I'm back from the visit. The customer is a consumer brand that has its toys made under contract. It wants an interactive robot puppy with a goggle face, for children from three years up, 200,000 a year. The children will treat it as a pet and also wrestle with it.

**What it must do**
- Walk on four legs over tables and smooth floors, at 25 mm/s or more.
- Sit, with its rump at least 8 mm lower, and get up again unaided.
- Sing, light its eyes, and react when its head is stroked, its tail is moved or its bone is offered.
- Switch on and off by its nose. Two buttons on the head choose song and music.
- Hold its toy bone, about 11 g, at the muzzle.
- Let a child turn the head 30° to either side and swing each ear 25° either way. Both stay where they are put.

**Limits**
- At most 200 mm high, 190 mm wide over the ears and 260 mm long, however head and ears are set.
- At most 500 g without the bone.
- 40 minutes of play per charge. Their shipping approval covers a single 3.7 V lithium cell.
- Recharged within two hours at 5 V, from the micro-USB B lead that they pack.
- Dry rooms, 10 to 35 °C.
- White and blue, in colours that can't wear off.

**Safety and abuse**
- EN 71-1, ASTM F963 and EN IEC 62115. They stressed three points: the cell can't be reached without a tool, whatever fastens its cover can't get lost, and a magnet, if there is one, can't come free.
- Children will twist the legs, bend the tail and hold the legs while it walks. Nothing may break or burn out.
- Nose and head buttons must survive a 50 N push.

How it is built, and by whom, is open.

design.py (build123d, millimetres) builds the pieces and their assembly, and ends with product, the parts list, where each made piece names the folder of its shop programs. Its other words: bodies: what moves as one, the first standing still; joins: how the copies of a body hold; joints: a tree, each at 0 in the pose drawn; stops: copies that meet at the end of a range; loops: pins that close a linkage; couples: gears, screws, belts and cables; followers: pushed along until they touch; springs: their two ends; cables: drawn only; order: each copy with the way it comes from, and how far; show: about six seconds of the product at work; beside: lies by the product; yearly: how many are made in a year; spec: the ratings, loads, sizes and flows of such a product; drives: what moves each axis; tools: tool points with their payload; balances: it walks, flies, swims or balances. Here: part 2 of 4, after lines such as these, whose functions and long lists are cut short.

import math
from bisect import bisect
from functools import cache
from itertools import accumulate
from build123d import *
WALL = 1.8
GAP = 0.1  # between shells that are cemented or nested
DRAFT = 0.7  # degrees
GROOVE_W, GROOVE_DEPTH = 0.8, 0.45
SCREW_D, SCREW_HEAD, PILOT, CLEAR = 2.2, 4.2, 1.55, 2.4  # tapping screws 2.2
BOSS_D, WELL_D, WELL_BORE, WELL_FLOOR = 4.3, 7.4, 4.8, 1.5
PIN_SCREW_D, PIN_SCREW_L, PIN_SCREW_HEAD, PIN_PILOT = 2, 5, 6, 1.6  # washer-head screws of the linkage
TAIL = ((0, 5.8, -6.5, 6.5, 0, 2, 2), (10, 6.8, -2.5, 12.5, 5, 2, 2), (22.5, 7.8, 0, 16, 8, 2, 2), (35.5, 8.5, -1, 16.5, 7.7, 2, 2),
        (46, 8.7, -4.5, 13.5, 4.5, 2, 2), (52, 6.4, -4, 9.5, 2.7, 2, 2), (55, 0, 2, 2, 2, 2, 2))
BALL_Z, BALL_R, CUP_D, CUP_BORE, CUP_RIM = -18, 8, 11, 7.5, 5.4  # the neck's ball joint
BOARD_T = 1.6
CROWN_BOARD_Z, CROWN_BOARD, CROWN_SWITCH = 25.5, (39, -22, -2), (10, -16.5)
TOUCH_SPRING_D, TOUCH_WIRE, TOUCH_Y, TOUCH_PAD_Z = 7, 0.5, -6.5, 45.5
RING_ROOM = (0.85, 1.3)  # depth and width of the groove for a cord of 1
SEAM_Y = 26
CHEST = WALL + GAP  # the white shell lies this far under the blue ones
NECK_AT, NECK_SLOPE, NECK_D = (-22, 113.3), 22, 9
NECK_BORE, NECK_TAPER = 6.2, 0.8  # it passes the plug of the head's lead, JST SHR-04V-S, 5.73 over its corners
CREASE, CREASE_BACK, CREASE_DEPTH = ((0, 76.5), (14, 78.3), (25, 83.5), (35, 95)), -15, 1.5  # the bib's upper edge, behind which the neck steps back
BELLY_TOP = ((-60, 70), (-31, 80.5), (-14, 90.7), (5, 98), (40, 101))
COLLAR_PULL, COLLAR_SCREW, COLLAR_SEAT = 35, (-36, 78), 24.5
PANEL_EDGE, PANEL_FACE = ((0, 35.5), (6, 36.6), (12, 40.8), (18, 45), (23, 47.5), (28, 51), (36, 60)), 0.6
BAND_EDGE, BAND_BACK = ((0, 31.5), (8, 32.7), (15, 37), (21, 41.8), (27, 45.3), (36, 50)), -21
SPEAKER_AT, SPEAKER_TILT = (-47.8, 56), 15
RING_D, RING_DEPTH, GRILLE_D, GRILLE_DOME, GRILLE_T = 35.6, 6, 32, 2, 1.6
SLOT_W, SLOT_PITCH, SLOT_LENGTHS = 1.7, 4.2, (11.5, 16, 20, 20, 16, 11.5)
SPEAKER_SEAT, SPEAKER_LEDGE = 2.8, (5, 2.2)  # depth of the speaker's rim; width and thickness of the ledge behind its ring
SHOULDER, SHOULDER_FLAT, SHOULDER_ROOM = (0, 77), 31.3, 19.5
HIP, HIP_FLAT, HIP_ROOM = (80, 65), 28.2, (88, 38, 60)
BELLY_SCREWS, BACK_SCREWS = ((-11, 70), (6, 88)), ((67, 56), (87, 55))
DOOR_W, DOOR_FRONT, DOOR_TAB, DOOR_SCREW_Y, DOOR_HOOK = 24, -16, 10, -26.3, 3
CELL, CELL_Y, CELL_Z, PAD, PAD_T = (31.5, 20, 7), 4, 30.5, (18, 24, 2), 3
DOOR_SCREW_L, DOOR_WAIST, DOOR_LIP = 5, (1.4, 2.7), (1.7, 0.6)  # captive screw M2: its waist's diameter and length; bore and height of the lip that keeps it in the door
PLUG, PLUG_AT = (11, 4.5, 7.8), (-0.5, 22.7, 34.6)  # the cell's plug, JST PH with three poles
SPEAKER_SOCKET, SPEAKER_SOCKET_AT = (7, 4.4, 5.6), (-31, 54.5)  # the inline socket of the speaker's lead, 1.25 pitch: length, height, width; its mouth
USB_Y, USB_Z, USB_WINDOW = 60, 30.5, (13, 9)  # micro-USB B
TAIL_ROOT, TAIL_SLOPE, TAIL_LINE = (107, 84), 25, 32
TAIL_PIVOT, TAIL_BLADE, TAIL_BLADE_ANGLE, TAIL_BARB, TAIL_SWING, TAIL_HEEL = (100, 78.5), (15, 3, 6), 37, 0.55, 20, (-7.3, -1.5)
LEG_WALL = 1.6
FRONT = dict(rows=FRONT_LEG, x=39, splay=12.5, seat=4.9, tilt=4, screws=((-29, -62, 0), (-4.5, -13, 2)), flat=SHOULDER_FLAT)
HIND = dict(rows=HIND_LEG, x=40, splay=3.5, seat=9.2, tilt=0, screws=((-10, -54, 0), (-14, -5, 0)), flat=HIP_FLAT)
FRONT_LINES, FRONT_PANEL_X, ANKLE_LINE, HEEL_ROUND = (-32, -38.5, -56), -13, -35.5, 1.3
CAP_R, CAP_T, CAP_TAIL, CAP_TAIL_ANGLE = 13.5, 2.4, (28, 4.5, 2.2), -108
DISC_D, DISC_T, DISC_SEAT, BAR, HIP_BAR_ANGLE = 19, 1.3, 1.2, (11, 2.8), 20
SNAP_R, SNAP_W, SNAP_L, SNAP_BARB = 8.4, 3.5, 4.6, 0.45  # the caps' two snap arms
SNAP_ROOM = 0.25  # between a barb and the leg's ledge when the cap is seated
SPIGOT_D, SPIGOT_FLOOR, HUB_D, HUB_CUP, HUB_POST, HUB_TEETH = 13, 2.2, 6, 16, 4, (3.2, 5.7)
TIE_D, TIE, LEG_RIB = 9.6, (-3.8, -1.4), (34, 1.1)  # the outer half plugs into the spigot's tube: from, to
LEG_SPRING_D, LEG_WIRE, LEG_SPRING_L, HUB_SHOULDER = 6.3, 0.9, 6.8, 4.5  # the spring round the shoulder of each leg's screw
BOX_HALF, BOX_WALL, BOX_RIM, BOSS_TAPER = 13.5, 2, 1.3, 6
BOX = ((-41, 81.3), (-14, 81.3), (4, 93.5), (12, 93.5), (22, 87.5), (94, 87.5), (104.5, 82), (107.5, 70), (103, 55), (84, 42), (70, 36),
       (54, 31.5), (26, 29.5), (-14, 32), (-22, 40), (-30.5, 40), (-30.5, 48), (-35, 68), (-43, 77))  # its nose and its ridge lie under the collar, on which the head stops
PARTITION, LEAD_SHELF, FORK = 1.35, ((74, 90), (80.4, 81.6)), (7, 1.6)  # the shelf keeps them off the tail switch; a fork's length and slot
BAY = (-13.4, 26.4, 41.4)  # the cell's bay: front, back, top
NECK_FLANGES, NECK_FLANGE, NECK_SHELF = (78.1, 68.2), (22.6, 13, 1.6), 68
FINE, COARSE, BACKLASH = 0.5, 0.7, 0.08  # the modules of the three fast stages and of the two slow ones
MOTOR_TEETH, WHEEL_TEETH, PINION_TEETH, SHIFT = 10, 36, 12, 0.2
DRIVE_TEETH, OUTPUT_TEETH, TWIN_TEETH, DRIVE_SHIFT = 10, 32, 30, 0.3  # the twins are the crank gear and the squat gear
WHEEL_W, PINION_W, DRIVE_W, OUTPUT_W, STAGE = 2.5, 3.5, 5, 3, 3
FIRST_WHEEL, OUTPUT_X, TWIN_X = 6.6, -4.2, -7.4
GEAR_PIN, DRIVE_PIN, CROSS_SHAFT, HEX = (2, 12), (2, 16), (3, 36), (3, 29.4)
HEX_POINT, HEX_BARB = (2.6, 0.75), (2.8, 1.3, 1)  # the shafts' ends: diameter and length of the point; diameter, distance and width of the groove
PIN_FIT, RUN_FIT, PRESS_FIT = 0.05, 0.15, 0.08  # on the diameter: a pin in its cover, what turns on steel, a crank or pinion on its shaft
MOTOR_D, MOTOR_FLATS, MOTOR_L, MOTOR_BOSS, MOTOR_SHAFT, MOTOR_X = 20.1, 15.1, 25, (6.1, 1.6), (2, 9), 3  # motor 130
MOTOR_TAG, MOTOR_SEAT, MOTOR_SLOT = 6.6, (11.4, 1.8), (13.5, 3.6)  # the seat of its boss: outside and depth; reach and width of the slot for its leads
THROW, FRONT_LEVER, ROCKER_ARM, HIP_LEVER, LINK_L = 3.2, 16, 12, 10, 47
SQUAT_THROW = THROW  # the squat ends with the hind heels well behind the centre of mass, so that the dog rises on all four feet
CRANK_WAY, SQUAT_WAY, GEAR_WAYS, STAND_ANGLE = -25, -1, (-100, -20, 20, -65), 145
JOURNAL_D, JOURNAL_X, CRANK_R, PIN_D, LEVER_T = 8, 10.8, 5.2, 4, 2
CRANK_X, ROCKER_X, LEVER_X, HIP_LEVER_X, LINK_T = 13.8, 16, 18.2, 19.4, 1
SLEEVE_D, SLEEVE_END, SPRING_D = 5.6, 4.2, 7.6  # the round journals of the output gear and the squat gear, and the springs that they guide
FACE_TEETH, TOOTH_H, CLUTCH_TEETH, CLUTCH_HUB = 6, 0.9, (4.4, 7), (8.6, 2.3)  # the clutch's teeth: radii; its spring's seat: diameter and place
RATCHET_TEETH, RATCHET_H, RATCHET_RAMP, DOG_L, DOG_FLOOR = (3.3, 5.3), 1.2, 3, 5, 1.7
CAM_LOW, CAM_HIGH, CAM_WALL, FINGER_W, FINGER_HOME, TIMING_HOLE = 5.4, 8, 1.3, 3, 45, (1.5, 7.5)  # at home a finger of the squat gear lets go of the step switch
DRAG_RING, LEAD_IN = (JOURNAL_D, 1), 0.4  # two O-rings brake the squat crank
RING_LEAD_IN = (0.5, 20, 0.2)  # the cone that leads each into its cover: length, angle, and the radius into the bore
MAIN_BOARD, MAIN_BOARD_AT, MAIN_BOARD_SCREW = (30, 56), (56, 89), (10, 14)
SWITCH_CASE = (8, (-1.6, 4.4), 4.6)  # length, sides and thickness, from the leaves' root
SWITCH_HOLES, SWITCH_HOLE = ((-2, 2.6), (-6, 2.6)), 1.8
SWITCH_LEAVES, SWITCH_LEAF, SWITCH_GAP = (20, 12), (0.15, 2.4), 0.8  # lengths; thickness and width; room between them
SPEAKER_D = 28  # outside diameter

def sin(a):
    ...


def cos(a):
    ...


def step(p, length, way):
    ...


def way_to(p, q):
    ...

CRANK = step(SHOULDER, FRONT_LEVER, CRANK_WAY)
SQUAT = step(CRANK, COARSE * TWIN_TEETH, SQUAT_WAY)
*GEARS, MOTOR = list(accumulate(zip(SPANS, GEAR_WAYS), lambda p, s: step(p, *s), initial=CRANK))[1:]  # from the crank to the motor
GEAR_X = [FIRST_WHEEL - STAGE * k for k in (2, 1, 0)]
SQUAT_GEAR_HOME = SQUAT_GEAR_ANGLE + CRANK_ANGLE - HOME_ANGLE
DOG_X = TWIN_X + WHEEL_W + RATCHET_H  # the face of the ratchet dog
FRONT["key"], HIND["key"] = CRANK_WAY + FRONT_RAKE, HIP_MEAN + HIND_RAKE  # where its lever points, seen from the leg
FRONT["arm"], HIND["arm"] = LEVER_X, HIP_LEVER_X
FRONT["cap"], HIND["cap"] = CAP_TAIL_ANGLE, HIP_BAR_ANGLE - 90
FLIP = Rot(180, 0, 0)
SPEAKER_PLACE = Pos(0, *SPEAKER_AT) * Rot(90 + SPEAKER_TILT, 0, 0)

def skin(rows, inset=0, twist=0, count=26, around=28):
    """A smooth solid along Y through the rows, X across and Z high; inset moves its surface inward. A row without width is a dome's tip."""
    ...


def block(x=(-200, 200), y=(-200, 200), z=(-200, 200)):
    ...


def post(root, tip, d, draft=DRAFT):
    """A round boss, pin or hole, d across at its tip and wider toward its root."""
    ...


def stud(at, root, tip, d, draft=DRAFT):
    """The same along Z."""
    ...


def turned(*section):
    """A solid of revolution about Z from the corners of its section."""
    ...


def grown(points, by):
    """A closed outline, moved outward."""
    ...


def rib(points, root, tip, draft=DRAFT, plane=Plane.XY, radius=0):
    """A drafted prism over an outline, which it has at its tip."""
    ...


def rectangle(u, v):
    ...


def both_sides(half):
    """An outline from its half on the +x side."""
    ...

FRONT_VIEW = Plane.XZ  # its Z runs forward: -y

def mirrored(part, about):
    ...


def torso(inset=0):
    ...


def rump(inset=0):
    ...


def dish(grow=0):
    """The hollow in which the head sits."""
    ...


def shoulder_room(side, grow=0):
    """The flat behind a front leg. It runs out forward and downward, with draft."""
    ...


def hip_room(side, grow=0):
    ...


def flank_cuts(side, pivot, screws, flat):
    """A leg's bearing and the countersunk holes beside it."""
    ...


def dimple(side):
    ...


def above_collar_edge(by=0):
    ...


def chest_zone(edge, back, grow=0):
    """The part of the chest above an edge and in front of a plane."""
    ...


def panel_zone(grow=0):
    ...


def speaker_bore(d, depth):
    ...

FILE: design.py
def speaker_seat(grow=0):
    """The ring's seat in the belly, relieved under the collar so that it leaves the mould forward."""
    floor = SPEAKER_PLACE * Wire.make_circle((RING_D + GAP) / 2 + grow, Plane.XY.offset(-RING_DEPTH - grow))
    mouth = Pos(0, -20, 0) * SPEAKER_PLACE * Wire.make_circle((RING_D + GAP) / 2 + grow + 0.3, Plane.XY.offset(-RING_DEPTH - grow))
    return [speaker_bore(RING_D + GAP + 2 * grow, RING_DEPTH + grow), Solid.make_loft([floor, mouth], ruled=True) & block(z=(SPEAKER_AT[1] + 2, 100))]


def collar_pad():
    """Round the collar's screw, drawn out to the skin along the collar's pull."""
    with BuildPart() as pad:
        with BuildSketch(Plane.YZ.offset(-COLLAR_SEAT + WELL_FLOOR)):
            SlotCenterPoint(step(COLLAR_SCREW, 7, 90 + COLLAR_PULL), COLLAR_SCREW, WELL_D)
        extrude(amount=-10)
    return pad.part


def collar_armholes(grow=0):
    return [post((side * (SHOULDER_FLAT - 0.4 - grow), *SHOULDER), (side * 55, *SHOULDER), 2 * (SHOULDER_ROOM - 0.5 + grow), 0) for side in (1, -1)]


def collar_screw_hole():
    return [post((-60, *COLLAR_SCREW), (-COLLAR_SEAT, *COLLAR_SCREW), WELL_BORE), post((-30, *COLLAR_SCREW), (-COLLAR_SEAT + WELL_FLOOR + 0.3, *COLLAR_SCREW), CLEAR, 0)]


def door_outline(grow=0):
    """Its walls lean, so that the door swings out about its hook."""
    with BuildPart() as outline:
        with BuildSketch(Plane.XY.offset(15)) as sketch:
            Polygon(*grown(both_sides(((DOOR_W / 2, DOOR_FRONT - 3), (DOOR_W / 2 + 0.8, SEAM_Y + 5))), grow), align=None)
            fillet(sketch.vertices().group_by(Axis.Y)[0], 4 + grow)
            with Locations((0, DOOR_SCREW_Y - 4)):
                Circle(DOOR_TAB / 2 + grow)
            Polygon(*both_sides(((DOOR_TAB / 2 + grow - 0.01, DOOR_SCREW_Y - 4), (DOOR_TAB / 2 + grow + 0.4, DOOR_FRONT))), align=None)
        extrude(amount=24, dir=(0, 0.22, 1))
    return outline.part


def usb_window():
    w, d = USB_WINDOW
    return rib(rectangle((-w / 2, w / 2), (USB_Y - d / 2, USB_Y + d / 2)), 5, 33, 1, radius=2.5)


def tail_hole():
    with BuildPart() as hole:
        with BuildSketch(FRONT_VIEW.offset(-98)):
            with Locations((0, TAIL_ROOT[1] + 3)):
                Ellipse(7.8, 7.2)
        extrude(amount=-30)
    return hole.part


def over_belly(by=0):
    return rib(grown((*BELLY_TOP, (40, 130), (-60, 130)), by), -45, 45, 0, Plane.YZ)


def make_belly():
    ledge = SPEAKER_AT[1] + RING_DEPTH * sin(SPEAKER_TILT)
    with BuildPart() as band:  # the raised border of the chest panel
        add(torso(PANEL_FACE) & chest_zone(BAND_EDGE, BAND_BACK))
        add([panel_zone(0.15), above_collar_edge(0.2)], mode=Mode.SUBTRACT)
    with BuildPart() as room:
        add(torso(CHEST + WALL))
        add([shoulder_room(side, WALL) for side in (1, -1)], mode=Mode.SUBTRACT)
        add(SPEAKER_PLACE * stud((0, 0), 6, -RING_DEPTH - SPEAKER_LEDGE[1], RING_D + 2, SPEAKER_TILT + 4), mode=Mode.SUBTRACT)
    with BuildPart() as belly:
        add([torso(CHEST) & block(y=(-60, SEAM_Y - GAP)), band.part])
        add([shoulder_room(side) for side in (1, -1)], mode=Mode.SUBTRACT)
        add(room.part, mode=Mode.SUBTRACT)
        add(over_belly(), mode=Mode.SUBTRACT)
        add([dish(WALL + 0.1), chest_zone(CREASE, CREASE_BACK, 1.7)], mode=Mode.SUBTRACT)
        add([*speaker_seat(), post((0, -30, ledge), (0, -50, ledge), RING_D - 2 * SPEAKER_LEDGE[0])], mode=Mode.SUBTRACT)
        add([door_outline(0.2), block((-45, WELL_FLOOR + 1 - COLLAR_SEAT), (-60, COLLAR_SCREW[0] + 4.8), (COLLAR_SCREW[1] - 4.8, 100)), dimple(1), dimple(-1)], mode=Mode.SUBTRACT)
        add([hole for side in (1, -1) for hole in flank_cuts(side, SHOULDER, BELLY_SCREWS, SHOULDER_FLAT)], mode=Mode.SUBTRACT)
    return belly.part


def make_back():
    with BuildPart() as back:
        add(rump() & block(y=(SEAM_Y, 130)))
        add([hip_room(side) for side in (1, -1)], mode=Mode.SUBTRACT)
        add(rump(WALL) - [hip_room(side, WALL) for side in (1, -1)], mode=Mode.SUBTRACT)
        add([hole for side in (1, -1) for hole in flank_cuts(side, HIP, BACK_SCREWS, HIP_FLAT)], mode=Mode.SUBTRACT)
        add([tail_hole(), usb_window()], mode=Mode.SUBTRACT)
    return back.part


def collar_zone(by=0):
    return above_collar_edge(by) + block((-SHOULDER_FLAT, SHOULDER_FLAT), (-18, 8), (79, 100))


def collar_room(grow=0):
    return torso(WALL - grow) - dish(WALL - 0.2 - grow) - (chest_zone(CREASE, CREASE_BACK, 1.4 - grow) - torso(CREASE_DEPTH + WALL - 0.2 - grow))


def make_collar():
    pull = Vector(0, -sin(COLLAR_PULL), cos(COLLAR_PULL))
    with BuildPart() as collar:
        add(torso() & collar_zone() & block(y=(-60, SEAM_Y - GAP)))
        add(collar_room(), mode=Mode.SUBTRACT)
        add(collar_pad() & torso(1))
        add(chest_zone(CREASE, CREASE_BACK) - torso(CREASE_DEPTH), mode=Mode.SUBTRACT)
        add(dish(), mode=Mode.SUBTRACT)
        tongue = rib(((SEAM_Y - 10, 112), (SEAM_Y + 1, 101), (SEAM_Y + 3, 101), (SEAM_Y + 3, 112)), -9, 9, 0, Plane.YZ)  # it tucks under the back shell
        add([(torso(CHEST + 0.1) & tongue) - torso(CHEST + 1.5), (torso(1) & tongue & block(y=(0, SEAM_Y - GAP))) - torso(CHEST + 0.7)])
        add(collar_armholes(), mode=Mode.SUBTRACT)
        add([speaker_bore(RING_D + 0.3, RING_DEPTH + 2), *collar_screw_hole()], mode=Mode.SUBTRACT)
        with BuildSketch(Plane((0, NECK_AT[0] + 2, 85.5), x_dir=(1, 0, 0), z_dir=pull)):  # the neck's ball passes through
            RectangleRounded(25, 19, 7)
        extrude(amount=8, both=True, mode=Mode.SUBTRACT)
    return collar.part


def make_chest_panel():
    with BuildPart() as panel:
        add(torso(PANEL_FACE) & panel_zone())
        add(torso(CHEST - 0.05), mode=Mode.SUBTRACT)
        add([above_collar_edge(0.2), speaker_bore(RING_D + 0.3, RING_DEPTH + 6)], mode=Mode.SUBTRACT)
    return panel.part


def make_speaker_ring():
    outer, seat = RING_D / 2, SPEAKER_D / 2 + 0.15
    with BuildPart() as ring:
        with BuildSketch(Plane.XZ) as section:
            Polygon((outer - 0.15, 0), (outer, -RING_DEPTH), (outer - 1.5, -RING_DEPTH), (outer - 1.6, -SPEAKER_SEAT - 1.1), (seat, -SPEAKER_SEAT - 1.1), (seat, -SPEAKER_SEAT),
                    (seat - 2, -SPEAKER_SEAT), (seat - 2, -GRILLE_T), (GRILLE_D / 2 + 0.15, -GRILLE_T), (GRILLE_D / 2 + 0.15, 0), align=None)
            fillet(section.vertices().group_by(Axis.Y)[-1].sort_by(Axis.X)[-1], 0.9)
        revolve(axis=Axis.Z)
    return ring.part


def make_grille():
    r = GRILLE_D / 2
    with BuildPart() as grille:
        with BuildSketch(Plane.XZ):
            with BuildLine():
                TangentArc((0, GRILLE_DOME), (r, 0), tangent=(1, 0))
                Polyline((r, 0), (r, -GRILLE_T), (r - 1.5, -GRILLE_T))
                TangentArc((0, GRILLE_DOME - GRILLE_T), (r - 1.5, -GRILLE_T), tangent=(1, 0))
                Line((0, GRILLE_DOME - GRILLE_T), (0, GRILLE_DOME))
            make_face()
        revolve(axis=Axis.Z)
        with BuildSketch():
            for k, length in enumerate(SLOT_LENGTHS):
                with Locations((SLOT_PITCH * (k - 2.5), 0)):
                    SlotOverall(length, SLOT_W, rotation=90)
        extrude(amount=5, both=True, mode=Mode.SUBTRACT)
    return grille.part


DOOR_SEAT = BOX[15][1]  # the gearbox's underside above the door's screw


def make_cell_door():
    """Its screw's thread is driven through a narrower lip once, and then stays in the door by its waist."""
    screw_at, seat, (lip, lip_h) = (0, DOOR_SCREW_Y), DOOR_SEAT - WELL_FLOOR, DOOR_LIP
    with BuildPart() as door:
        add(door_outline() & block(y=(-60, SEAM_Y - 0.3)))
        add(torso(CHEST + WALL), mode=Mode.SUBTRACT)
        add([block((-7, 7), (SEAM_Y - 3, SEAM_Y - 0.3), (20, 27)), block((-7, 7), (SEAM_Y - 3, SEAM_Y + DOOR_HOOK), (26.2, 27.6))])  # its hook lies on the back shell's rim
        add(stud(screw_at, 20, DOOR_SEAT, WELL_D))
        add([rib(rectangle((x - 0.6, x + 0.6), (CELL_Y - 10, CELL_Y + 10)), 20, CELL_Z) for x in (-5, 5)])  # the cell lies on them
        add(rib(rectangle((-6, 3), (PLUG_AT[1] - 0.6, PLUG_AT[1] + 0.6)), 20, PLUG_AT[2] - PLUG[2] / 2))  # and its plug on this
        add(torso(CHEST), mode=Mode.INTERSECT)
        add([stud(screw_at, 20, seat, WELL_BORE - 0.4), stud(screw_at, 30, 45, lip, 0), stud(screw_at, 45, seat + lip_h, 2.2, 0)], mode=Mode.SUBTRACT)
    return door.part


def make_cell_pad():
    with BuildPart() as pad:
        with BuildSketch():
            RectangleRounded(*PAD)
        extrude(amount=PAD_T)
    return pad.part


NECK_FOOT = NECK_SHELF - BOX_RIM - 1.5 - NECK_AT[1]


def neck_bore(beyond=0.1):
    return stud((0, 0), NECK_FOOT - beyond, BALL_R + 0.1, NECK_BORE, 0.55)


def make_neck():
    """A hollow ball on a tube; its lugs end the head's turn. The origin is the ball's centre."""
    wide, long, thick = NECK_FLANGE
    with BuildPart() as neck:
        Sphere(BALL_R)
        add(stud((0, 0), NECK_FOOT, 0, NECK_D, NECK_TAPER))
        for side in (1, -1):
            add(post((0, 0, 0), (side * (BALL_R + 3), 0, 0), 3))
            for z in NECK_FLANGES:
                add(rib(rectangle((-long / 2, long / 2), (z - NECK_AT[1], z - NECK_AT[1] + thick)), 0, side * wide / 2, DRAFT, Plane.YZ))
        add(neck_bore(), mode=Mode.SUBTRACT)
    return neck.part

# ================================================================ tail, in side view from its pivot

def tail(inset=0):
    root = Pos(TAIL_ROOT[0] - TAIL_PIVOT[0], TAIL_ROOT[1] - TAIL_PIVOT[1]) * Rot(0, 0, -TAIL_SLOPE)
    return root * Rot(0, 90, 0) * skin(TAIL, inset, count=20, around=20)


def along_tail(start, end):
    return Pos(TAIL_ROOT[0] - TAIL_PIVOT[0], TAIL_ROOT[1] - TAIL_PIVOT[1]) * Rot(0, 0, -TAIL_SLOPE) * block(y=(start, end))


def along_blade(start, end, grow=0):
    _, thick, wide = TAIL_BLADE
    return Rot(0, 0, TAIL_BLADE_ANGLE) * block((start, end), (-thick / 2 - grow, thick / 2 + grow), (-wide / 2 - grow, wide / 2 + grow))


def tail_socket():
    """The sleeve behind which the blade's barb catches."""
    long, thick, _ = TAIL_BLADE
    return Rot(0, 0, TAIL_BLADE_ANGLE) * rib(rectangle((5, long), (-thick / 2 - 1.3, thick / 2 + 1.3)), 8, 0)


def tail_pins():
    return [step(step((TAIL_ROOT[0] - TAIL_PIVOT[0], TAIL_ROOT[1] - TAIL_PIVOT[1]), TAIL[k][0], 90 - TAIL_SLOPE), TAIL[k][4], -TAIL_SLOPE) for k in (2, 4)]


def tail_half(side):
    with BuildPart() as half:
        add(tail() & block(z=(0, side * 20)))
        add(tail(1.5) & along_tail(2.5, 70), mode=Mode.SUBTRACT)
        add([stud(at, side * 10, 0, 4) & tail(0.7) for at in tail_pins()])
        add([stud(at, 0, -2.5, 1.9, 0) if side > 0 else stud(at, 0, -5, 1.9) for at in tail_pins()], mode=Mode.ADD if side > 0 else Mode.SUBTRACT)
        add((tail_socket() if side > 0 else tail_socket().mirror(Plane.XY)) & tail(0.7) & along_tail(1, 70))
        add([along_blade(0, TAIL_BLADE[0] + 0.1, 0.05), along_tail(TAIL_LINE, TAIL_LINE + GROOVE_W) - tail(GROOVE_DEPTH)], mode=Mode.SUBTRACT)
    return half.part


def make_left_tail():
    return tail_half(1)


def make_right_tail():
    return tail_half(-1)


def make_tail_rocker():
    """Its heel presses the tail switch. Its soft blade snaps into the tail, and bends if that is forced."""
    long, thick, wide = TAIL_BLADE
    edge = ((0, thick / 2), (long, thick / 2), (long + 0.6, thick / 2 + 0.05 + TAIL_BARB), (long + 1, thick / 2 + 0.05 + TAIL_BARB), (long + 4, thick / 2 - 0.4))
    with BuildPart() as rocker:
        with BuildSketch():
            Circle(GEAR_PIN[0] / 2 + 1.6)
            SlotCenterPoint((TAIL_HEEL[0] / 2, TAIL_HEEL[1] / 2), TAIL_HEEL, 2)
            Polygon(step(TAIL_HEEL, 0.95, 135), (-1.5, 2), (0, 0), align=None)
            Polygon(*[(u, -v) for u, v in edge], *reversed(edge), align=None, rotation=TAIL_BLADE_ANGLE)
            Circle((GEAR_PIN[0] + RUN_FIT) / 2, mode=Mode.SUBTRACT)
        extrude(amount=wide / 2, both=True)
    return rocker.part


# ================================================================ legs: the left ones in side view from their pivots

def splayed(kind):
    return Rot(-kind["splay"], 0, 0)


def leg(kind, inset=0):
    return splayed(kind) * Rot(0, 90, 0) * skin(kind["rows"], inset, count=30, around=24)


def cap_seat(kind, side=1):
    return Rot(-side * kind["splay"], 0, 0) * Pos(0, 0, side * kind["seat"]) * Rot(-side * kind["tilt"], 0, 0)


def cap_face(kind, grow=0):
    """A hip cap is round; a shoulder cap has a tail that points down the leg, here along X."""
    long, root, tip = CAP_TAIL
    with BuildSketch() as face:
        Circle(CAP_R + grow)
        if kind is FRONT:
            Polygon((10, -root - grow), (long + grow, -tip - grow), (long + grow, tip + grow), (10, root + grow), align=None)
            fillet(face.vertices().group_by(Axis.X)[-1], 1.5 + grow)
            fillet([v for v in face.vertices() if 10 < v.X < CAP_R + grow + 1 and abs(v.Y) > 1], 3)
    return face.face()


def cap_pocket(kind, grow, sunk):
    return Solid.extrude(cap_seat(kind) * Pos(0, 0, -sunk) * Rot(0, 0, CAP_TAIL_ANGLE) * cap_face(kind, grow), (0, 0, 12))


def outer_zone(kind):
    """What belongs to the outer half: all outside the mid-plane, and the whole sole."""
    sole = kind["rows"][0][0] + LEG_WALL
    return splayed(kind) * rib(((60, 0), (60, 40), (-90, 40), (-90, -40), (sole, -40), (sole, 0)), -80, 80, 0, Plane.YZ)


def leg_room(kind):
    return leg(kind, LEG_WALL) & splayed(kind) * block(y=(kind["rows"][0][0] + LEG_WALL, 60))


def leg_screws(kind):
    """Each screw's place, and the Z at which the halves' bosses meet."""
    return [((x, y), -y * sin(kind["splay"]) / cos(kind["splay"]) - sunk) for x, y, sunk in kind["screws"]]


def leg_lines(kind, depth, deeper=0):
    """The grooves round a leg. They are deeper on the face that looks along the mould's pull."""
    if kind is HIND:
        return [splayed(kind) * block((-30, 30), (ANKLE_LINE, ANKLE_LINE + GROOVE_W), (-25, 25)) - Pos(0, 0, -deeper) * leg(kind, depth)]
    knee, top, low = FRONT_LINES
    with BuildPart() as lines:
        with BuildSketch():
            with Locations((-20, knee)):
                Rectangle(70, GROOVE_W)
            for by, mode in ((0, Mode.ADD), (-GROOVE_W, Mode.SUBTRACT)):
                with BuildSketch(mode=Mode.PRIVATE) as panel:
                    Polygon(*grown(((-60, top + 2), (FRONT_PANEL_X + 5, top - 2), (FRONT_PANEL_X, low), (-60, low)), by), align=None)
                    fillet(panel.vertices().group_by(Axis.X)[1:][0] + panel.vertices().group_by(Axis.X)[-1], 2.5 + by)
                add(panel.sketch, mode=mode)
        extrude(amount=25, both=True)
    return [splayed(kind) * lines.part - Pos(0, 0, -deeper) * leg(kind, depth)]


def leg_hub(kind):
    """Z of the spigot's toothed end, of the spring's seat in it and of the screw's head."""
    end = kind["arm"] + LEVER_T - kind["x"]
    return end, end + SPIGOT_FLOOR, end + SPIGOT_FLOOR + LEG_SPRING_L


def snap_slots(kind, grow=0, top=1, under=0.1):
    """For the cap's arms. They widen toward the cap, which sits askew to the mould's pull."""
    slots = []
    for way in (1, -1):
        ends = []
        for z in (-SNAP_L - under, top):
            u, v = SNAP_W / 2 + 0.35 + grow + (z + SNAP_L) / 3, grow + (z + SNAP_L) / 8
            ends.append(Wire.make_polygon([(x, way * y, z) for x, y in rectangle((-u, u), (SNAP_R - 1.8 - v, SNAP_R + v))]))
        slots.append(cap_seat(kind) * Rot(0, 0, kind["cap"]) * Solid.make_loft(ends, ruled=True))
    return slots


def rounded_leg(kind):
    """A hind sole has a round edge."""
    body = leg(kind)
    return body.fillet(HEEL_ROUND, body.faces().sort_by(Axis.Y)[0].edges()) if kind is HIND else body


def leg_ribs(kind):
    """They spread a side load from the spigot's tube into the walls; one runs through the upper screw's well."""
    long, thick = LEG_RIB
    first = way_to((0, 0), kind["screws"][1])
    return [Rot(0, 0, first + 60 * k) * rib(rectangle((SPIGOT_D / 2 - 1, long), (-thick / 2, thick / 2)), -12, TIE[1] - 0.1) for k in range(6)]


def outer_half(kind):
    with BuildPart() as room:
        add(leg_room(kind))
        add(cap_pocket(kind, 1.4, 1.3), mode=Mode.SUBTRACT)
    with BuildPart() as half:
        add(rounded_leg(kind) & outer_zone(kind))
        add(room.part, mode=Mode.SUBTRACT)
        add([stud(at, z + 25, z, BOSS_D) & leg(kind, 0.9) for at, z in leg_screws(kind)] + snap_slots(kind, 1.1, -1, 0))
        add([stud((0, 0), kind["seat"] + 1.5, TIE[0], TIE_D - 0.1), cap_seat(kind) * Rot(0, 0, kind["cap"]) * rib(rectangle((-2.5, 2.5), (-6, 6)), -0.5, 0.1 - SNAP_L, 18)])
        add([stud(at, z, z + (5.4 if z < 3 and kind is FRONT else 7.5), PILOT) for at, z in leg_screws(kind)], mode=Mode.SUBTRACT)
        add([cap_pocket(kind, 0.3, 0), stud((0, 0), TIE[0] - 1, 12, LEG_SPRING_D + 0.6), *snap_slots(kind), *leg_lines(kind, 0.15, 0.35)], mode=Mode.SUBTRACT)
    return half.part


def inner_half(kind):
    end, seat, _ = leg_hub(kind)
    with BuildPart() as half:
        add(leg(kind) - outer_zone(kind))
        add(stud((0, 0), -2, end, SPIGOT_D - 0.1))
        add(leg(kind, LEG_WALL), mode=Mode.SUBTRACT)
        add([stud((0, 0), -12, TIE[1], SPIGOT_D - 0.3) & leg(kind, 0.9), *[(web & leg(kind, 0.9)) - splayed(kind) * block(z=(-0.2, 50)) for web in leg_ribs(kind)]])
        add([stud(at, z - 25, z + 0.8, WELL_D) & leg(kind, 0.9) for at, z in leg_screws(kind)])
        for at, z in leg_screws(kind):  # a seat for the other half's boss, the screw's hole and its well
            add([stud(at, z + 1, z, BOSS_D + 0.15, 0), stud(at, z, z - 3, CLEAR, 0), stud(at, z - 25, z - WELL_FLOOR, WELL_BORE)], mode=Mode.SUBTRACT)
        add([stud((0, 0), 0, seat, LEG_SPRING_D + 0.7), stud((0, 0), 0, TIE[0] - 0.2, TIE_D + 0.05, 0), stud((0, 0), 0, end - 1, HUB_POST + 0.45, 0), *leg_lines(kind, 0.22)], mode=Mode.SUBTRACT)
        add([Rot(0, 0, kind["key"]) * notch for notch in hub_teeth(end, 0.03)], mode=Mode.SUBTRACT)
    return half.part


@cache
def make_left_front_outer():
    return outer_half(FRONT)


@cache
def make_left_front_inner():
    return inner_half(FRONT)


@cache
def make_left_hind_outer():
    return outer_half(HIND)


@cache
def make_left_hind_inner():
    return inner_half(HIND)


def make_right_front_outer():
    return mirrored(make_left_front_outer(), Plane.XY)


def make_right_front_inner():
    return mirrored(make_left_front_inner(), Plane.XY)


def make_right_hind_outer():
    return mirrored(make_left_hind_outer(), Plane.XY)


def make_right_hind_inner():
    return mirrored(make_left_hind_inner(), Plane.XY)


BARB_Z = -SNAP_L - SNAP_ROOM  # the barbs' catching faces, from the cap's back


def snap_windows(top=DISC_SEAT + 0.1):
    """Under the disc; through them the mould forms the barbs."""
    wall = ((SNAP_R - 0.22, top), (SNAP_R - 0.1, BARB_Z), (SNAP_R + SNAP_BARB + 0.1, BARB_Z), (SNAP_R + SNAP_BARB + 0.3, top))
    return [rib([(way * y, z) for y, z in wall], -3, 3, 0, Plane.YZ) & rib(rectangle((-SNAP_W / 2 - 0.1, SNAP_W / 2 + 0.1), (-12, 12)), top, -7) for way in (1, -1)]


def joint_cap(kind):
    with BuildPart() as cap:
        extrude(cap_face(kind), CAP_T)
        fillet(cap.faces().sort_by(Axis.Z)[-1].edges(), 1.1)
        add(stud((0, 0), DISC_SEAT, CAP_T, DISC_D + GAP, 0), mode=Mode.SUBTRACT)
        with BuildSketch(Plane.XY.offset(DISC_SEAT)):
            SlotOverall(*BAR, rotation=90)
        extrude(amount=DISC_T + 0.7)
        fillet(cap.faces().sort_by(Axis.Z)[-1].edges(), 0.6)
        arm = ((SNAP_R - 1.3, 0.1), (SNAP_R - 0.95, BARB_Z - 1.65), (SNAP_R - 0.4, BARB_Z - 1.65), (SNAP_R + SNAP_BARB, BARB_Z - 0.5), (SNAP_R + SNAP_BARB, 0.1))
        add([rib([(way * y, z) for y, z in arm], -3, 3, 0, Plane.YZ) & rib(rectangle((-SNAP_W / 2, SNAP_W / 2), (-12, 12)), 1, -7) for way in (1, -1)])
        add(snap_windows(), mode=Mode.SUBTRACT)
    return cap.part


def make_shoulder_cap():
    return joint_cap(FRONT)


def make_hip_cap():
    return joint_cap(HIND)


def make_cap_disc():
    with BuildPart() as disc:
        with BuildSketch():
            Circle(DISC_D / 2)
            SlotOverall(BAR[0] + GAP, BAR[1] + GAP, rotation=90, mode=Mode.SUBTRACT)
        extrude(amount=DISC_T)
        chamfer(disc.faces().sort_by(Axis.Z)[-1].outer_wire().edges(), 0.3)
    return disc.part


# ================================================================ gearbox and linkage, in side view

def gear_face(module, teeth, shift, topped):
    """Involute teeth of 20 degrees, the first along X."""
    pitch = module * teeth / 2
    base, root, tip = pitch * cos(20), pitch + module * (shift - 1.25), pitch + module * (shift + 1) - topped
    involute = lambda r: math.degrees(math.sqrt(max((r / base) ** 2 - 1, 0)) - math.acos(min(base / r, 1)))
    half = lambda r: math.degrees((module * (math.pi / 2 + 2 * shift * sin(20) / cos(20)) - BACKLASH) / (2 * pitch)) + involute(pitch) - involute(r)
    start, edges = max(base, root), []
    for a in (360 * k / teeth for k in range(teeth)):
        flanks = [[step((0, 0), r, a + way * half(r)) for r in (root, start, (start + tip) / 2, tip)] for way in (-1, 1)]
        edges += [Edge.make_three_point_arc(*f[1:]) for f in flanks] + [Edge.make_line(*f[:2]) for f in flanks if start > root]
        edges += [Edge.make_line(flanks[0][3], flanks[1][3]), Edge.make_line(flanks[1][0], step((0, 0), root, a + 360 / teeth - half(root)))]
    return Face(Wire(edges))


def toothed(module, teeth, shift, start, end, topped=0):
    return Solid.extrude(Pos(0, 0, start) * gear_face(module, teeth, shift, topped), (0, 0, end - start))


def hexagon(across, start, end):
    return rib([step((0, 0), across / 2 / cos(30), 30 + 60 * k) for k in range(6)], start, end, 0)


def lead_in(at, mouth, way, d):
    """The chamfer of a bore that runs that way along Z."""
    return stud(at, mouth - 0.1 * way, mouth + LEAD_IN * way, d - 0.02, 60)


def face_teeth(section, radii, z, count=FACE_TEETH, grow=0):
    """Radial ribs that stand on a face, from their section across the radius."""
    inner, outer = radii
    return [Pos(0, 0, z) * Rot(0, 0, 360 * k / count) * rib(grown(section, grow), inner - 4 * grow, outer + 4 * grow, 0, Plane.YZ) for k in range(count)]


def hub_teeth(z, grow=0):
    """They stand on a lever's floor and drive its leg, which clicks over their 60 degree flanks at 0.35 N m."""
    return face_teeth(((-1.05, -0.3), (-0.35, TOOTH_H), (0.35, TOOTH_H), (1.05, -0.3)), HUB_TEETH, z, grow=grow)


def clutch_teeth(grow=0):
    """Flanks of 45 degrees, greased. Walk and squat both pass them, and they slip at 0.13 N m, two thirds of the motor's stall."""
    return face_teeth(((-1.6, -0.3), (-0.4, TOOTH_H), (0.4, TOOTH_H), (1.6, -0.3)), CLUTCH_TEETH, OUTPUT_X, grow=grow)


def ratchet_teeth():
    """Two teeth, so that the squat is only taken along with the walking crank at home or half a turn from it. Their square faces lie on the X axis."""
    section = ((-RATCHET_RAMP - 0.6, -0.1), (-0.6, RATCHET_H), (0, RATCHET_H), (0, -0.1))
    return [tooth & stud((0, 0), -1, 2, 2 * RATCHET_TEETH[1], 0) for tooth in face_teeth(section, RATCHET_TEETH, 0, 2)]


def make_pinion():
    """Its teeth are topped, so that the seat of the motor's boss passes over them."""
    with BuildPart() as pinion:
        add(toothed(FINE, MOTOR_TEETH, SHIFT, 0, WHEEL_W + 1.5, 0.05))
        Cylinder((MOTOR_SHAFT[0] - PRESS_FIT) / 2, 10, mode=Mode.SUBTRACT)
        add(lead_in((0, 0), 0, 1, MOTOR_SHAFT[0] - 0.1), mode=Mode.SUBTRACT)
    return pinion.part


def compound(module, teeth, shift, width):
    with BuildPart() as gear:
        add([toothed(FINE, WHEEL_TEETH, -SHIFT, 0, WHEEL_W), toothed(module, teeth, shift, -width, 0)])
        Cylinder((GEAR_PIN[0] + RUN_FIT) / 2, 12, mode=Mode.SUBTRACT)
        add(lead_in((0, 0), -width, 1, GEAR_PIN[0]), mode=Mode.SUBTRACT)
    return gear.part


def make_compound_gear():
    return compound(FINE, PINION_TEETH, SHIFT, PINION_W)


def make_drive_gear():
    return compound(COARSE, DRIVE_TEETH, DRIVE_SHIFT, DRIVE_W)


def make_crank_gear():
    """Keyed on the walking shaft. The output gear drives it through the clutch's teeth, and runs on its round sleeve."""
    back = -JOURNAL_X
    with BuildPart() as gear:
        add([toothed(COARSE, TWIN_TEETH, 0, TWIN_X, TWIN_X + WHEEL_W), stud((0, 0), TWIN_X, OUTPUT_X, 2 * CLUTCH_TEETH[1] + 1, 0), *clutch_teeth()])
        add([stud((0, 0), TWIN_X, back, JOURNAL_D - 1), stud((0, 0), OUTPUT_X, SLEEVE_END, SLEEVE_D)])
        chamfer(gear.faces().sort_by(Axis.Z)[-1].edges(), 0.3)
        add(stud((0, 0), TWIN_X, TWIN_X + 1.2, 2 * CLUTCH_TEETH[1] - 1, 0) - stud((0, 0), 0, back, JOURNAL_D - 0.9, 0), mode=Mode.SUBTRACT)
        add([hexagon(HEX[0] + PIN_FIT, back, SLEEVE_END), lead_in((0, 0), back, 1, HEX[0])], mode=Mode.SUBTRACT)
    return gear.part


def clutch_bore():
    return stud((0, 0), OUTPUT_X, SLEEVE_END, SLEEVE_D + RUN_FIT)


def make_output_gear():
    """When the clutch slips it rises against its spring, along a sleeve that passes no torque to it."""
    hub, seat = CLUTCH_HUB
    with BuildPart() as gear:
        add([toothed(COARSE, OUTPUT_TEETH, -DRIVE_SHIFT, OUTPUT_X, OUTPUT_X + OUTPUT_W), stud((0, 0), OUTPUT_X + OUTPUT_W, seat, hub)])
        add([clutch_bore(), *clutch_teeth(0.03)], mode=Mode.SUBTRACT)
    return gear.part


def make_squat_gear():
    """It runs on the ratchet dog's round nose. Its two fingers work the step switch; at home its timing holes lie in line with the two shafts."""
    face, (hole, circle) = TWIN_X + WHEEL_W, TIMING_HOLE
    with BuildPart() as gear:
        add([toothed(COARSE, TWIN_TEETH, 0, TWIN_X, face), stud((0, 0), TWIN_X, -JOURNAL_X, JOURNAL_D)])
        with BuildSketch(Plane.XY.offset(TWIN_X)):
            SlotOverall(2 * CAM_HIGH, FINGER_W, rotation=FINGER_HOME - SQUAT_GEAR_HOME)
        extrude(amount=-JOURNAL_X - TWIN_X + 0.3)
        add([Pos(0, 0, face) * Rot(0, 0, STAND_ANGLE - SQUAT_GEAR_HOME) * tooth for tooth in ratchet_teeth()])
        add([stud((0, 0), -JOURNAL_X, face, SLEEVE_D + RUN_FIT, 0), *[stud(step((0, 0), r, SQUAT_WAY - SQUAT_GEAR_HOME), TWIN_X, face, hole, 0) for r in (circle, -circle)]], mode=Mode.SUBTRACT)
    return gear.part


def make_ratchet_dog():
    """It slides on the squat shaft's hexagon. Its rim is an eccentric without a shoulder, low under the squat switch while the dog stands and high while it sits."""
    centre, rim, top = step((0, 0), (CAM_HIGH - CAM_LOW) / 2, 90 - STAND_ANGLE), CAM_HIGH + CAM_LOW, DOG_X + DOG_L
    with BuildPart() as dog:
        add(stud(centre, DOG_X, top, rim - 0.12))
        add(stud(centre, top, DOG_X + DOG_FLOOR, rim - 2 * CAM_WALL), mode=Mode.SUBTRACT)
        add([stud((0, 0), DOG_X, top, SLEEVE_D - 0.1), stud((0, 0), DOG_X, 1 - JOURNAL_X, SLEEVE_D, 0)])
        chamfer(dog.faces().sort_by(Axis.Z)[0].edges(), 0.3)
        add([Pos(0, 0, DOG_X) * FLIP * tooth for tooth in ratchet_teeth()])
        add([hexagon(HEX[0] + RUN_FIT, -JOURNAL_X, top), lead_in((0, 0), 1 - JOURNAL_X, 1, HEX[0])], mode=Mode.SUBTRACT)
    return dog.part


SPRING_SEATS = {"clutch": CLUTCH_HUB[1], "ratchet": DOG_X + DOG_FLOOR}  # both springs end on the left cranks
CLUTCH_SPRING_L, RATCHET_SPRING_L = (JOURNAL_X - seat for seat in SPRING_SEATS.values())
TOUCH_SPRING_L = TOUCH_PAD_Z - CROWN_BOARD_Z - BOARD_T
CLUTCH_WIRE, RATCHET_WIRE = 0.8, 0.5


def coil(outer, wire, length):
    with BuildPart() as spring:
        with BuildSketch():
            Circle(outer / 2)
            Circle(outer / 2 - wire, mode=Mode.SUBTRACT)
        extrude(amount=length)
    return spring.part


def make_clutch_spring():
    return coil(SPRING_D, CLUTCH_WIRE, CLUTCH_SPRING_L)


def make_ratchet_spring():
    return coil(SPRING_D, RATCHET_WIRE, RATCHET_SPRING_L)


def make_leg_spring():
    return coil(LEG_SPRING_D, LEG_WIRE, LEG_SPRING_L)


def make_touch_spring():
    return coil(TOUCH_SPRING_D, TOUCH_WIRE, TOUCH_SPRING_L)


def make_hexagon_shaft():
    """Each end is pointed, and has a groove into which its crank sets."""
    (point, chamfer_l), (barb, start, width), end, r = HEX_POINT, HEX_BARB, HEX[1] / 2, HEX[0] * 0.6
    half = ((0, end), (point / 2, end), (r, end - chamfer_l), (r, end - start), (barb / 2, end - start), (barb / 2, end - start - width), (r, end - start - width))
    with BuildPart() as shaft:
        with BuildSketch():
            RegularPolygon(HEX[0] / 2 / cos(30), 6)
        extrude(amount=end, both=True)
        add(turned(*half, *[(x, -z) for x, z in reversed(half)]), mode=Mode.INTERSECT)
    return shaft.part


PIN_TOP, EYE_TOP = LEVER_X + LEVER_T + 0.2, LEVER_X + LINK_T + 0.2


def crank(throw):
    cheek = CRANK_X + LEVER_T
    with BuildPart() as part:
        with BuildSketch(Plane.XY.offset(CRANK_X)):
            Circle(CRANK_R)
            with Locations((throw, 0)):
                Circle(PIN_D / 2 + 1)
        extrude(amount=LEVER_T)
        add([stud((0, 0), CRANK_X, JOURNAL_X, JOURNAL_D, 0), stud((throw, 0), cheek, PIN_TOP, PIN_D - 0.08)])
        chamfer(part.edges().group_by(Axis.Z)[0], 0.25)
        add([hexagon(HEX[0] - PRESS_FIT, JOURNAL_X, HEX[1] / 2), lead_in((0, 0), JOURNAL_X, 1, HEX[0] - 0.1), stud((throw, 0), PIN_TOP, PIN_TOP - PIN_SCREW_L - 0.5, PIN_PILOT, 0)], mode=Mode.SUBTRACT)
    return part.part


def make_crank():
    return crank(THROW)


def make_squat_crank():
    return crank(SQUAT_THROW)


def lever_hub(kind):
    """Runs on its cross shaft. Its cup bears inside the shell and takes the leg's spigot, its post takes the leg's screw."""
    arm, wall = kind["arm"], kind["flat"] - WALL
    floor, top = arm + LEVER_T, kind["x"] + leg_hub(kind)[2] - HUB_SHOULDER
    with BuildPart() as hub:
        add([stud((0, 0), arm, BOX_HALF + 0.2, HUB_D), stud((0, 0), arm, wall - 0.2, HUB_CUP)])
        add(stud((0, 0), wall, floor, SPIGOT_D + 0.2), mode=Mode.SUBTRACT)
        add([stud((0, 0), floor, top, HUB_POST), *hub_teeth(floor)])
        add([stud((0, 0), 0, CROSS_SHAFT[1] / 2 + 0.2, CROSS_SHAFT[0] + RUN_FIT, 0), lead_in((0, 0), BOX_HALF + 0.2, 1, CROSS_SHAFT[0]), stud((0, 0), top, top - PIN_SCREW_L - 0.6, PIN_PILOT, 0)], mode=Mode.SUBTRACT)
    return hub.part


def make_shoulder_lever():
    with BuildPart() as lever:
        with BuildSketch(Plane.XY.offset(LEVER_X)):
            with Locations((FRONT_LEVER, 0)):
                SlotCenterToCenter(2 * THROW + 0.6, PIN_D + 5.5)
            with Locations((9, 0)):
                Rectangle(6, PIN_D + 5.5)
            with Locations((FRONT_LEVER, 0)):
                SlotCenterToCenter(2 * THROW + 0.6, PIN_D + 0.15, mode=Mode.SUBTRACT)
        extrude(amount=LEVER_T)
        add(lever_hub(FRONT))
    return lever.part


def make_hip_lever():
    with BuildPart() as lever:
        with BuildSketch(Plane.XY.offset(HIP_LEVER_X)):
            SlotCenterPoint((HIP_LEVER - 1, 0), (HIP_LEVER, 0), PIN_D + 3)
        extrude(amount=LEVER_T)
        add([lever_hub(HIND), stud((HIP_LEVER, 0), HIP_LEVER_X, BOX_HALF + 0.7, PIN_D - 0.1)])
    return lever.part


@cache
def make_left_rocker():
    """It pivots on the squat crank's pin; the walking crank's pin runs in its fork, and its arm drives the link."""
    span, top, eye = math.dist(CRANK, SQUAT), ROCKER_X + LEVER_T, (0, -ROCKER_ARM)
    near, tip = span - THROW - SQUAT_THROW - 0.3, span + THROW + SQUAT_THROW + 0.4
    with BuildPart() as rocker:
        with BuildSketch(Plane.XY.offset(ROCKER_X)):
            Circle(PIN_D / 2 + 2)
            SlotCenterPoint((0, -ROCKER_ARM / 2), eye, PIN_D + 3)
            Polygon(*[(y, x) for x, y in both_sides(((PIN_D / 2 + 1.5, 0), (PIN_D / 2 + 5.5, near), (PIN_D / 2 + 2.6, span + 4), (PIN_D / 2 + 1, tip)))], align=None)
            SlotCenterPoint((tip, 0), (near, 0), PIN_D + 0.15, mode=Mode.SUBTRACT)
        extrude(amount=LEVER_T)
        add([stud((0, 0), top, PIN_TOP - 0.2, PIN_D + 3, 0), stud(eye, top, EYE_TOP, PIN_D, 0), stud(eye, ROCKER_X, ROCKER_X - 2, PIN_D + 0.4, 0)])
        add([stud((0, 0), 0, 30, PIN_D + 0.15, 0), stud(eye, 0, 30, PIN_PILOT, 0)], mode=Mode.SUBTRACT)
    return rocker.part


def make_right_rocker():
    return mirrored(make_left_rocker(), Plane.XY)


LINK_EYE, LINK_W, LINK_HOLE = 7.4, 4, PIN_D + 0.25


def make_link():
    with BuildPart() as link:
        with BuildSketch() as sketch:
            Rectangle(LINK_L, LINK_W)
            with GridLocations(LINK_L, 1, 2, 1):
                Circle(LINK_EYE / 2)
            fillet([v for v in sketch.vertices() if abs(v.Y) > 1], 1)
            with GridLocations(LINK_L, 1, 2, 1):
                Circle(LINK_HOLE / 2, mode=Mode.SUBTRACT)
        extrude(amount=LINK_T)
    return link.part


BOX_IN = BOX_HALF - BOX_WALL
MOTOR_PLACE = Pos(*MOTOR, MOTOR_X)
MOTOR_BACK = MOTOR_X - MOTOR_L
USB_BOARD = (18, 11, 3)  # carrier's width, height and rise over the mouth
NUT, NUT_POCKET = (4, 1.6), 4.1  # nut ISO 4032 M2, at least 4.32 over its corners; the pocket takes its flats


def motor_can(grow, root, tip):
    """The outline of the motor's can, with draft."""
    flats = MOTOR_FLATS / 2 + grow
    return MOTOR_PLACE * Pos(0, 0, -MOTOR_X) * (stud((0, 0), root, tip, MOTOR_D + 2 * grow) & rib(rectangle((-20, 20), (-flats, flats)), root, tip))


def motor_slot(grow=0):
    """The motor goes into its cup with its leads soldered on; they lie in this slot."""
    reach, wide = MOTOR_SLOT
    return Pos(*MOTOR) * rib(grown(rectangle((0, reach), (-wide / 2, wide / 2)), grow), -BOX_IN + 0.5, MOTOR_BACK - 2)


def pinion_relief(grow=0):
    """Behind the seat of the motor's boss, cored from outside."""
    return stud(MOTOR, BOX_HALF + 15, MOTOR_X + MOTOR_SEAT[1] - grow, MOTOR_BOSS[0] + 1.1 + grow)


def on_switch(place, x, y):
    """A point of a leaf switch, in side view."""
    return tuple((place * Pos(x, y)).position)[:2]


def switch_seat(place, s):
    """In the right cover a rib with two pegs, in the left one a post that holds the case down."""
    (long, _, thick), (_, line), z = SWITCH_CASE, SWITCH_HOLES[0], place.position.Z
    if s > 0:
        return [stud(on_switch(place, -long / 2, line), BOX_IN, z + thick / 2 + 0.05, 2.8)]
    base = rib([on_switch(place, *corner) for corner in rectangle((-long, 1.4), (line - 1, line + 1))], -BOX_IN - 0.5, z - thick / 2)
    return [base, *[stud(on_switch(place, *hole), z - thick / 2, z + thick / 2 - 0.3, SWITCH_HOLE - 0.1, 0) for hole in SWITCH_HOLES]]


def leaf_slot(place, s):
    """Through the gears' wall."""
    depth = s * place.position.Z + SWITCH_LEAF[1] / 2 + 0.5
    return [rib([on_switch(place, *corner) for corner in rectangle((0.2, 3), (-1, 1.5))], -s * 0.1, s * depth)] if depth > 0 else []


def fork(x, y, s):
    """A slotted rib in the right cover; the left cover's rib closes it."""
    long, slot = FORK
    spans = [(-long / 2, long / 2)] if s > 0 else [(-long / 2, -slot / 2), (slot / 2, long / 2)]
    return [rib(rectangle((x + a, x + b), (y - 0.6, y + 0.6)), s * BOX_IN, 0) for a, b in spans]


def board_lug(side):
    return MAIN_BOARD_AT[0] + side * MAIN_BOARD_SCREW[1], side * MAIN_BOARD_SCREW[0]


def board_pilot(side, beyond=1):
    y, x = board_lug(side)
    return post((y, MAIN_BOARD_AT[1] + beyond, x), (y, MAIN_BOARD_AT[1] - 6, x), PILOT)


def shell_bosses(side):
    """The bosses that the shells and the collar are screwed to: place, length and taper."""
    return ([(at, SHOULDER_FLAT - WALL - 0.05 + at[0] * sin(DRAFT), BOSS_TAPER) for at in BELLY_SCREWS]
            + [(at, HIP_FLAT - WALL - 0.05 - (at[0] - HIP[0]) * sin(DRAFT), BOSS_TAPER) for at in BACK_SCREWS] + [(COLLAR_SCREW, COLLAR_SEAT - WELL_FLOOR, DRAFT)] * (side < 0))


def notch(s, grow, u, v, depth):
    return rib(grown(rectangle(u, v), grow), -s * 0.1, s * (depth + grow), 1)


def box_notches(s, grow=0):
    """In the rim: for the leads at the top, the mouth of the cell's bay, and the gap whose edges stop the tail's blade."""
    gap = [step(step(TAIL_PIVOT, TAIL_BLADE[1] / 2, way + 90 * k), r, way) for k, way, r in (
        (-1, TAIL_BLADE_ANGLE, 2), (-1, TAIL_BLADE_ANGLE, 9), (1, TAIL_BLADE_ANGLE + TAIL_SWING, 9), (1, TAIL_BLADE_ANGLE + TAIL_SWING, 2))]
    return [*[notch(s, grow, *n) for n in (((13, 22), (85, 95), 10.6), ((85.5, 92.5), (85, 90), BOX_IN), ((BAY[0] + 1, BAY[1] - 1), (20, 36), CELL[1] / 2 + 0.3))],
            rib(grown(gap, grow), -s * 0.1, s * (TAIL_BLADE[2] / 2 + 0.3 + grow), 0.5)]

def box_ways(s, grow=0):
    """Through rim and ribs: for the neck, the door's screw, the sockets of charger and speaker, and the cell's leads."""
    (long, high, wide), (mouth, level) = SPEAKER_SOCKET, SPEAKER_SOCKET_AT
    top = NECK_D + 2 * (NECK_AT[1] - 85) * sin(NECK_TAPER)
    return [post((NECK_AT[0], NECK_SHELF - 3, 0), (NECK_AT[0], 85, 0), top + GAP + grow, NECK_TAPER), post((DOOR_SCREW_Y, DOOR_SEAT - 1, 0), (DOOR_SCREW_Y, DOOR_SEAT + 6, 0), 2.3 + grow, 0),
            notch(s, grow, (USB_Y - 2.6, USB_Y + 2.6), (28, 37), USB_BOARD[0] / 2 - 2.4), *[notch(s, grow, (BAY[1] - 3, BAY[1] + 1), (PLUG_AT[2] - 2.8, PLUG_AT[2] + 2.8), CELL[1] / 2 + 0.6)] * (s < 0),
            notch(s, grow, (mouth - 0.05, mouth + long + 0.05), (level - high / 2 - 0.05, level + high / 2 + 0.05), wide / 2 + 0.05),
            notch(s, grow, (mouth - 4, mouth + long + 2), (level - high / 2 + 0.5, level + high / 2 - 0.5), wide / 2 - 0.4)]


PINS = [*[(at, x + (WHEEL_W - width) / 2, WHEEL_W + width, 4.2, pin[1]) for at, x, width, pin in zip(GEARS, GEAR_X, (DRIVE_W, PINION_W, PINION_W), (DRIVE_PIN, GEAR_PIN, GEAR_PIN))],
        (TAIL_PIVOT, 0, TAIL_BLADE[2], 5.4, GEAR_PIN[1])]  # place, middle, width that it carries, boss, length


def pin_reliefs(s, grow=0):
    """The pins lie shut in blind holes; behind these the long bosses are cored from outside."""
    floors = [(at, middle + s * (length / 2 + 1.4)) for at, middle, _, _, length in PINS]
    return [stud(at, s * 30, z - s * grow, GEAR_PIN[0] + grow) for at, z in floors if BOX_HALF - s * z > 2]


def drag_ring_seat(s):
    """The bore in which a drag ring rubs. Its mouth is wider than the free ring."""
    (long, angle, radius), bore, floor = RING_LEAD_IN, JOURNAL_D / 2 + RING_ROOM[0], -RING_ROOM[1]
    mouth = step((bore, -long), 2 * long, 90 - angle)
    with BuildPart() as seat:
        with BuildSketch(Plane.XZ) as section:
            Polygon((0, floor), (bore, floor), (bore, -long), mouth, (0, mouth[1]), align=None)
            fillet(section.vertices().group_by(Axis.Y)[1], radius)
        revolve(axis=Axis.Z)
    return Plane((*SQUAT, s * BOX_HALF), z_dir=(0, 0, s)) * seat.part
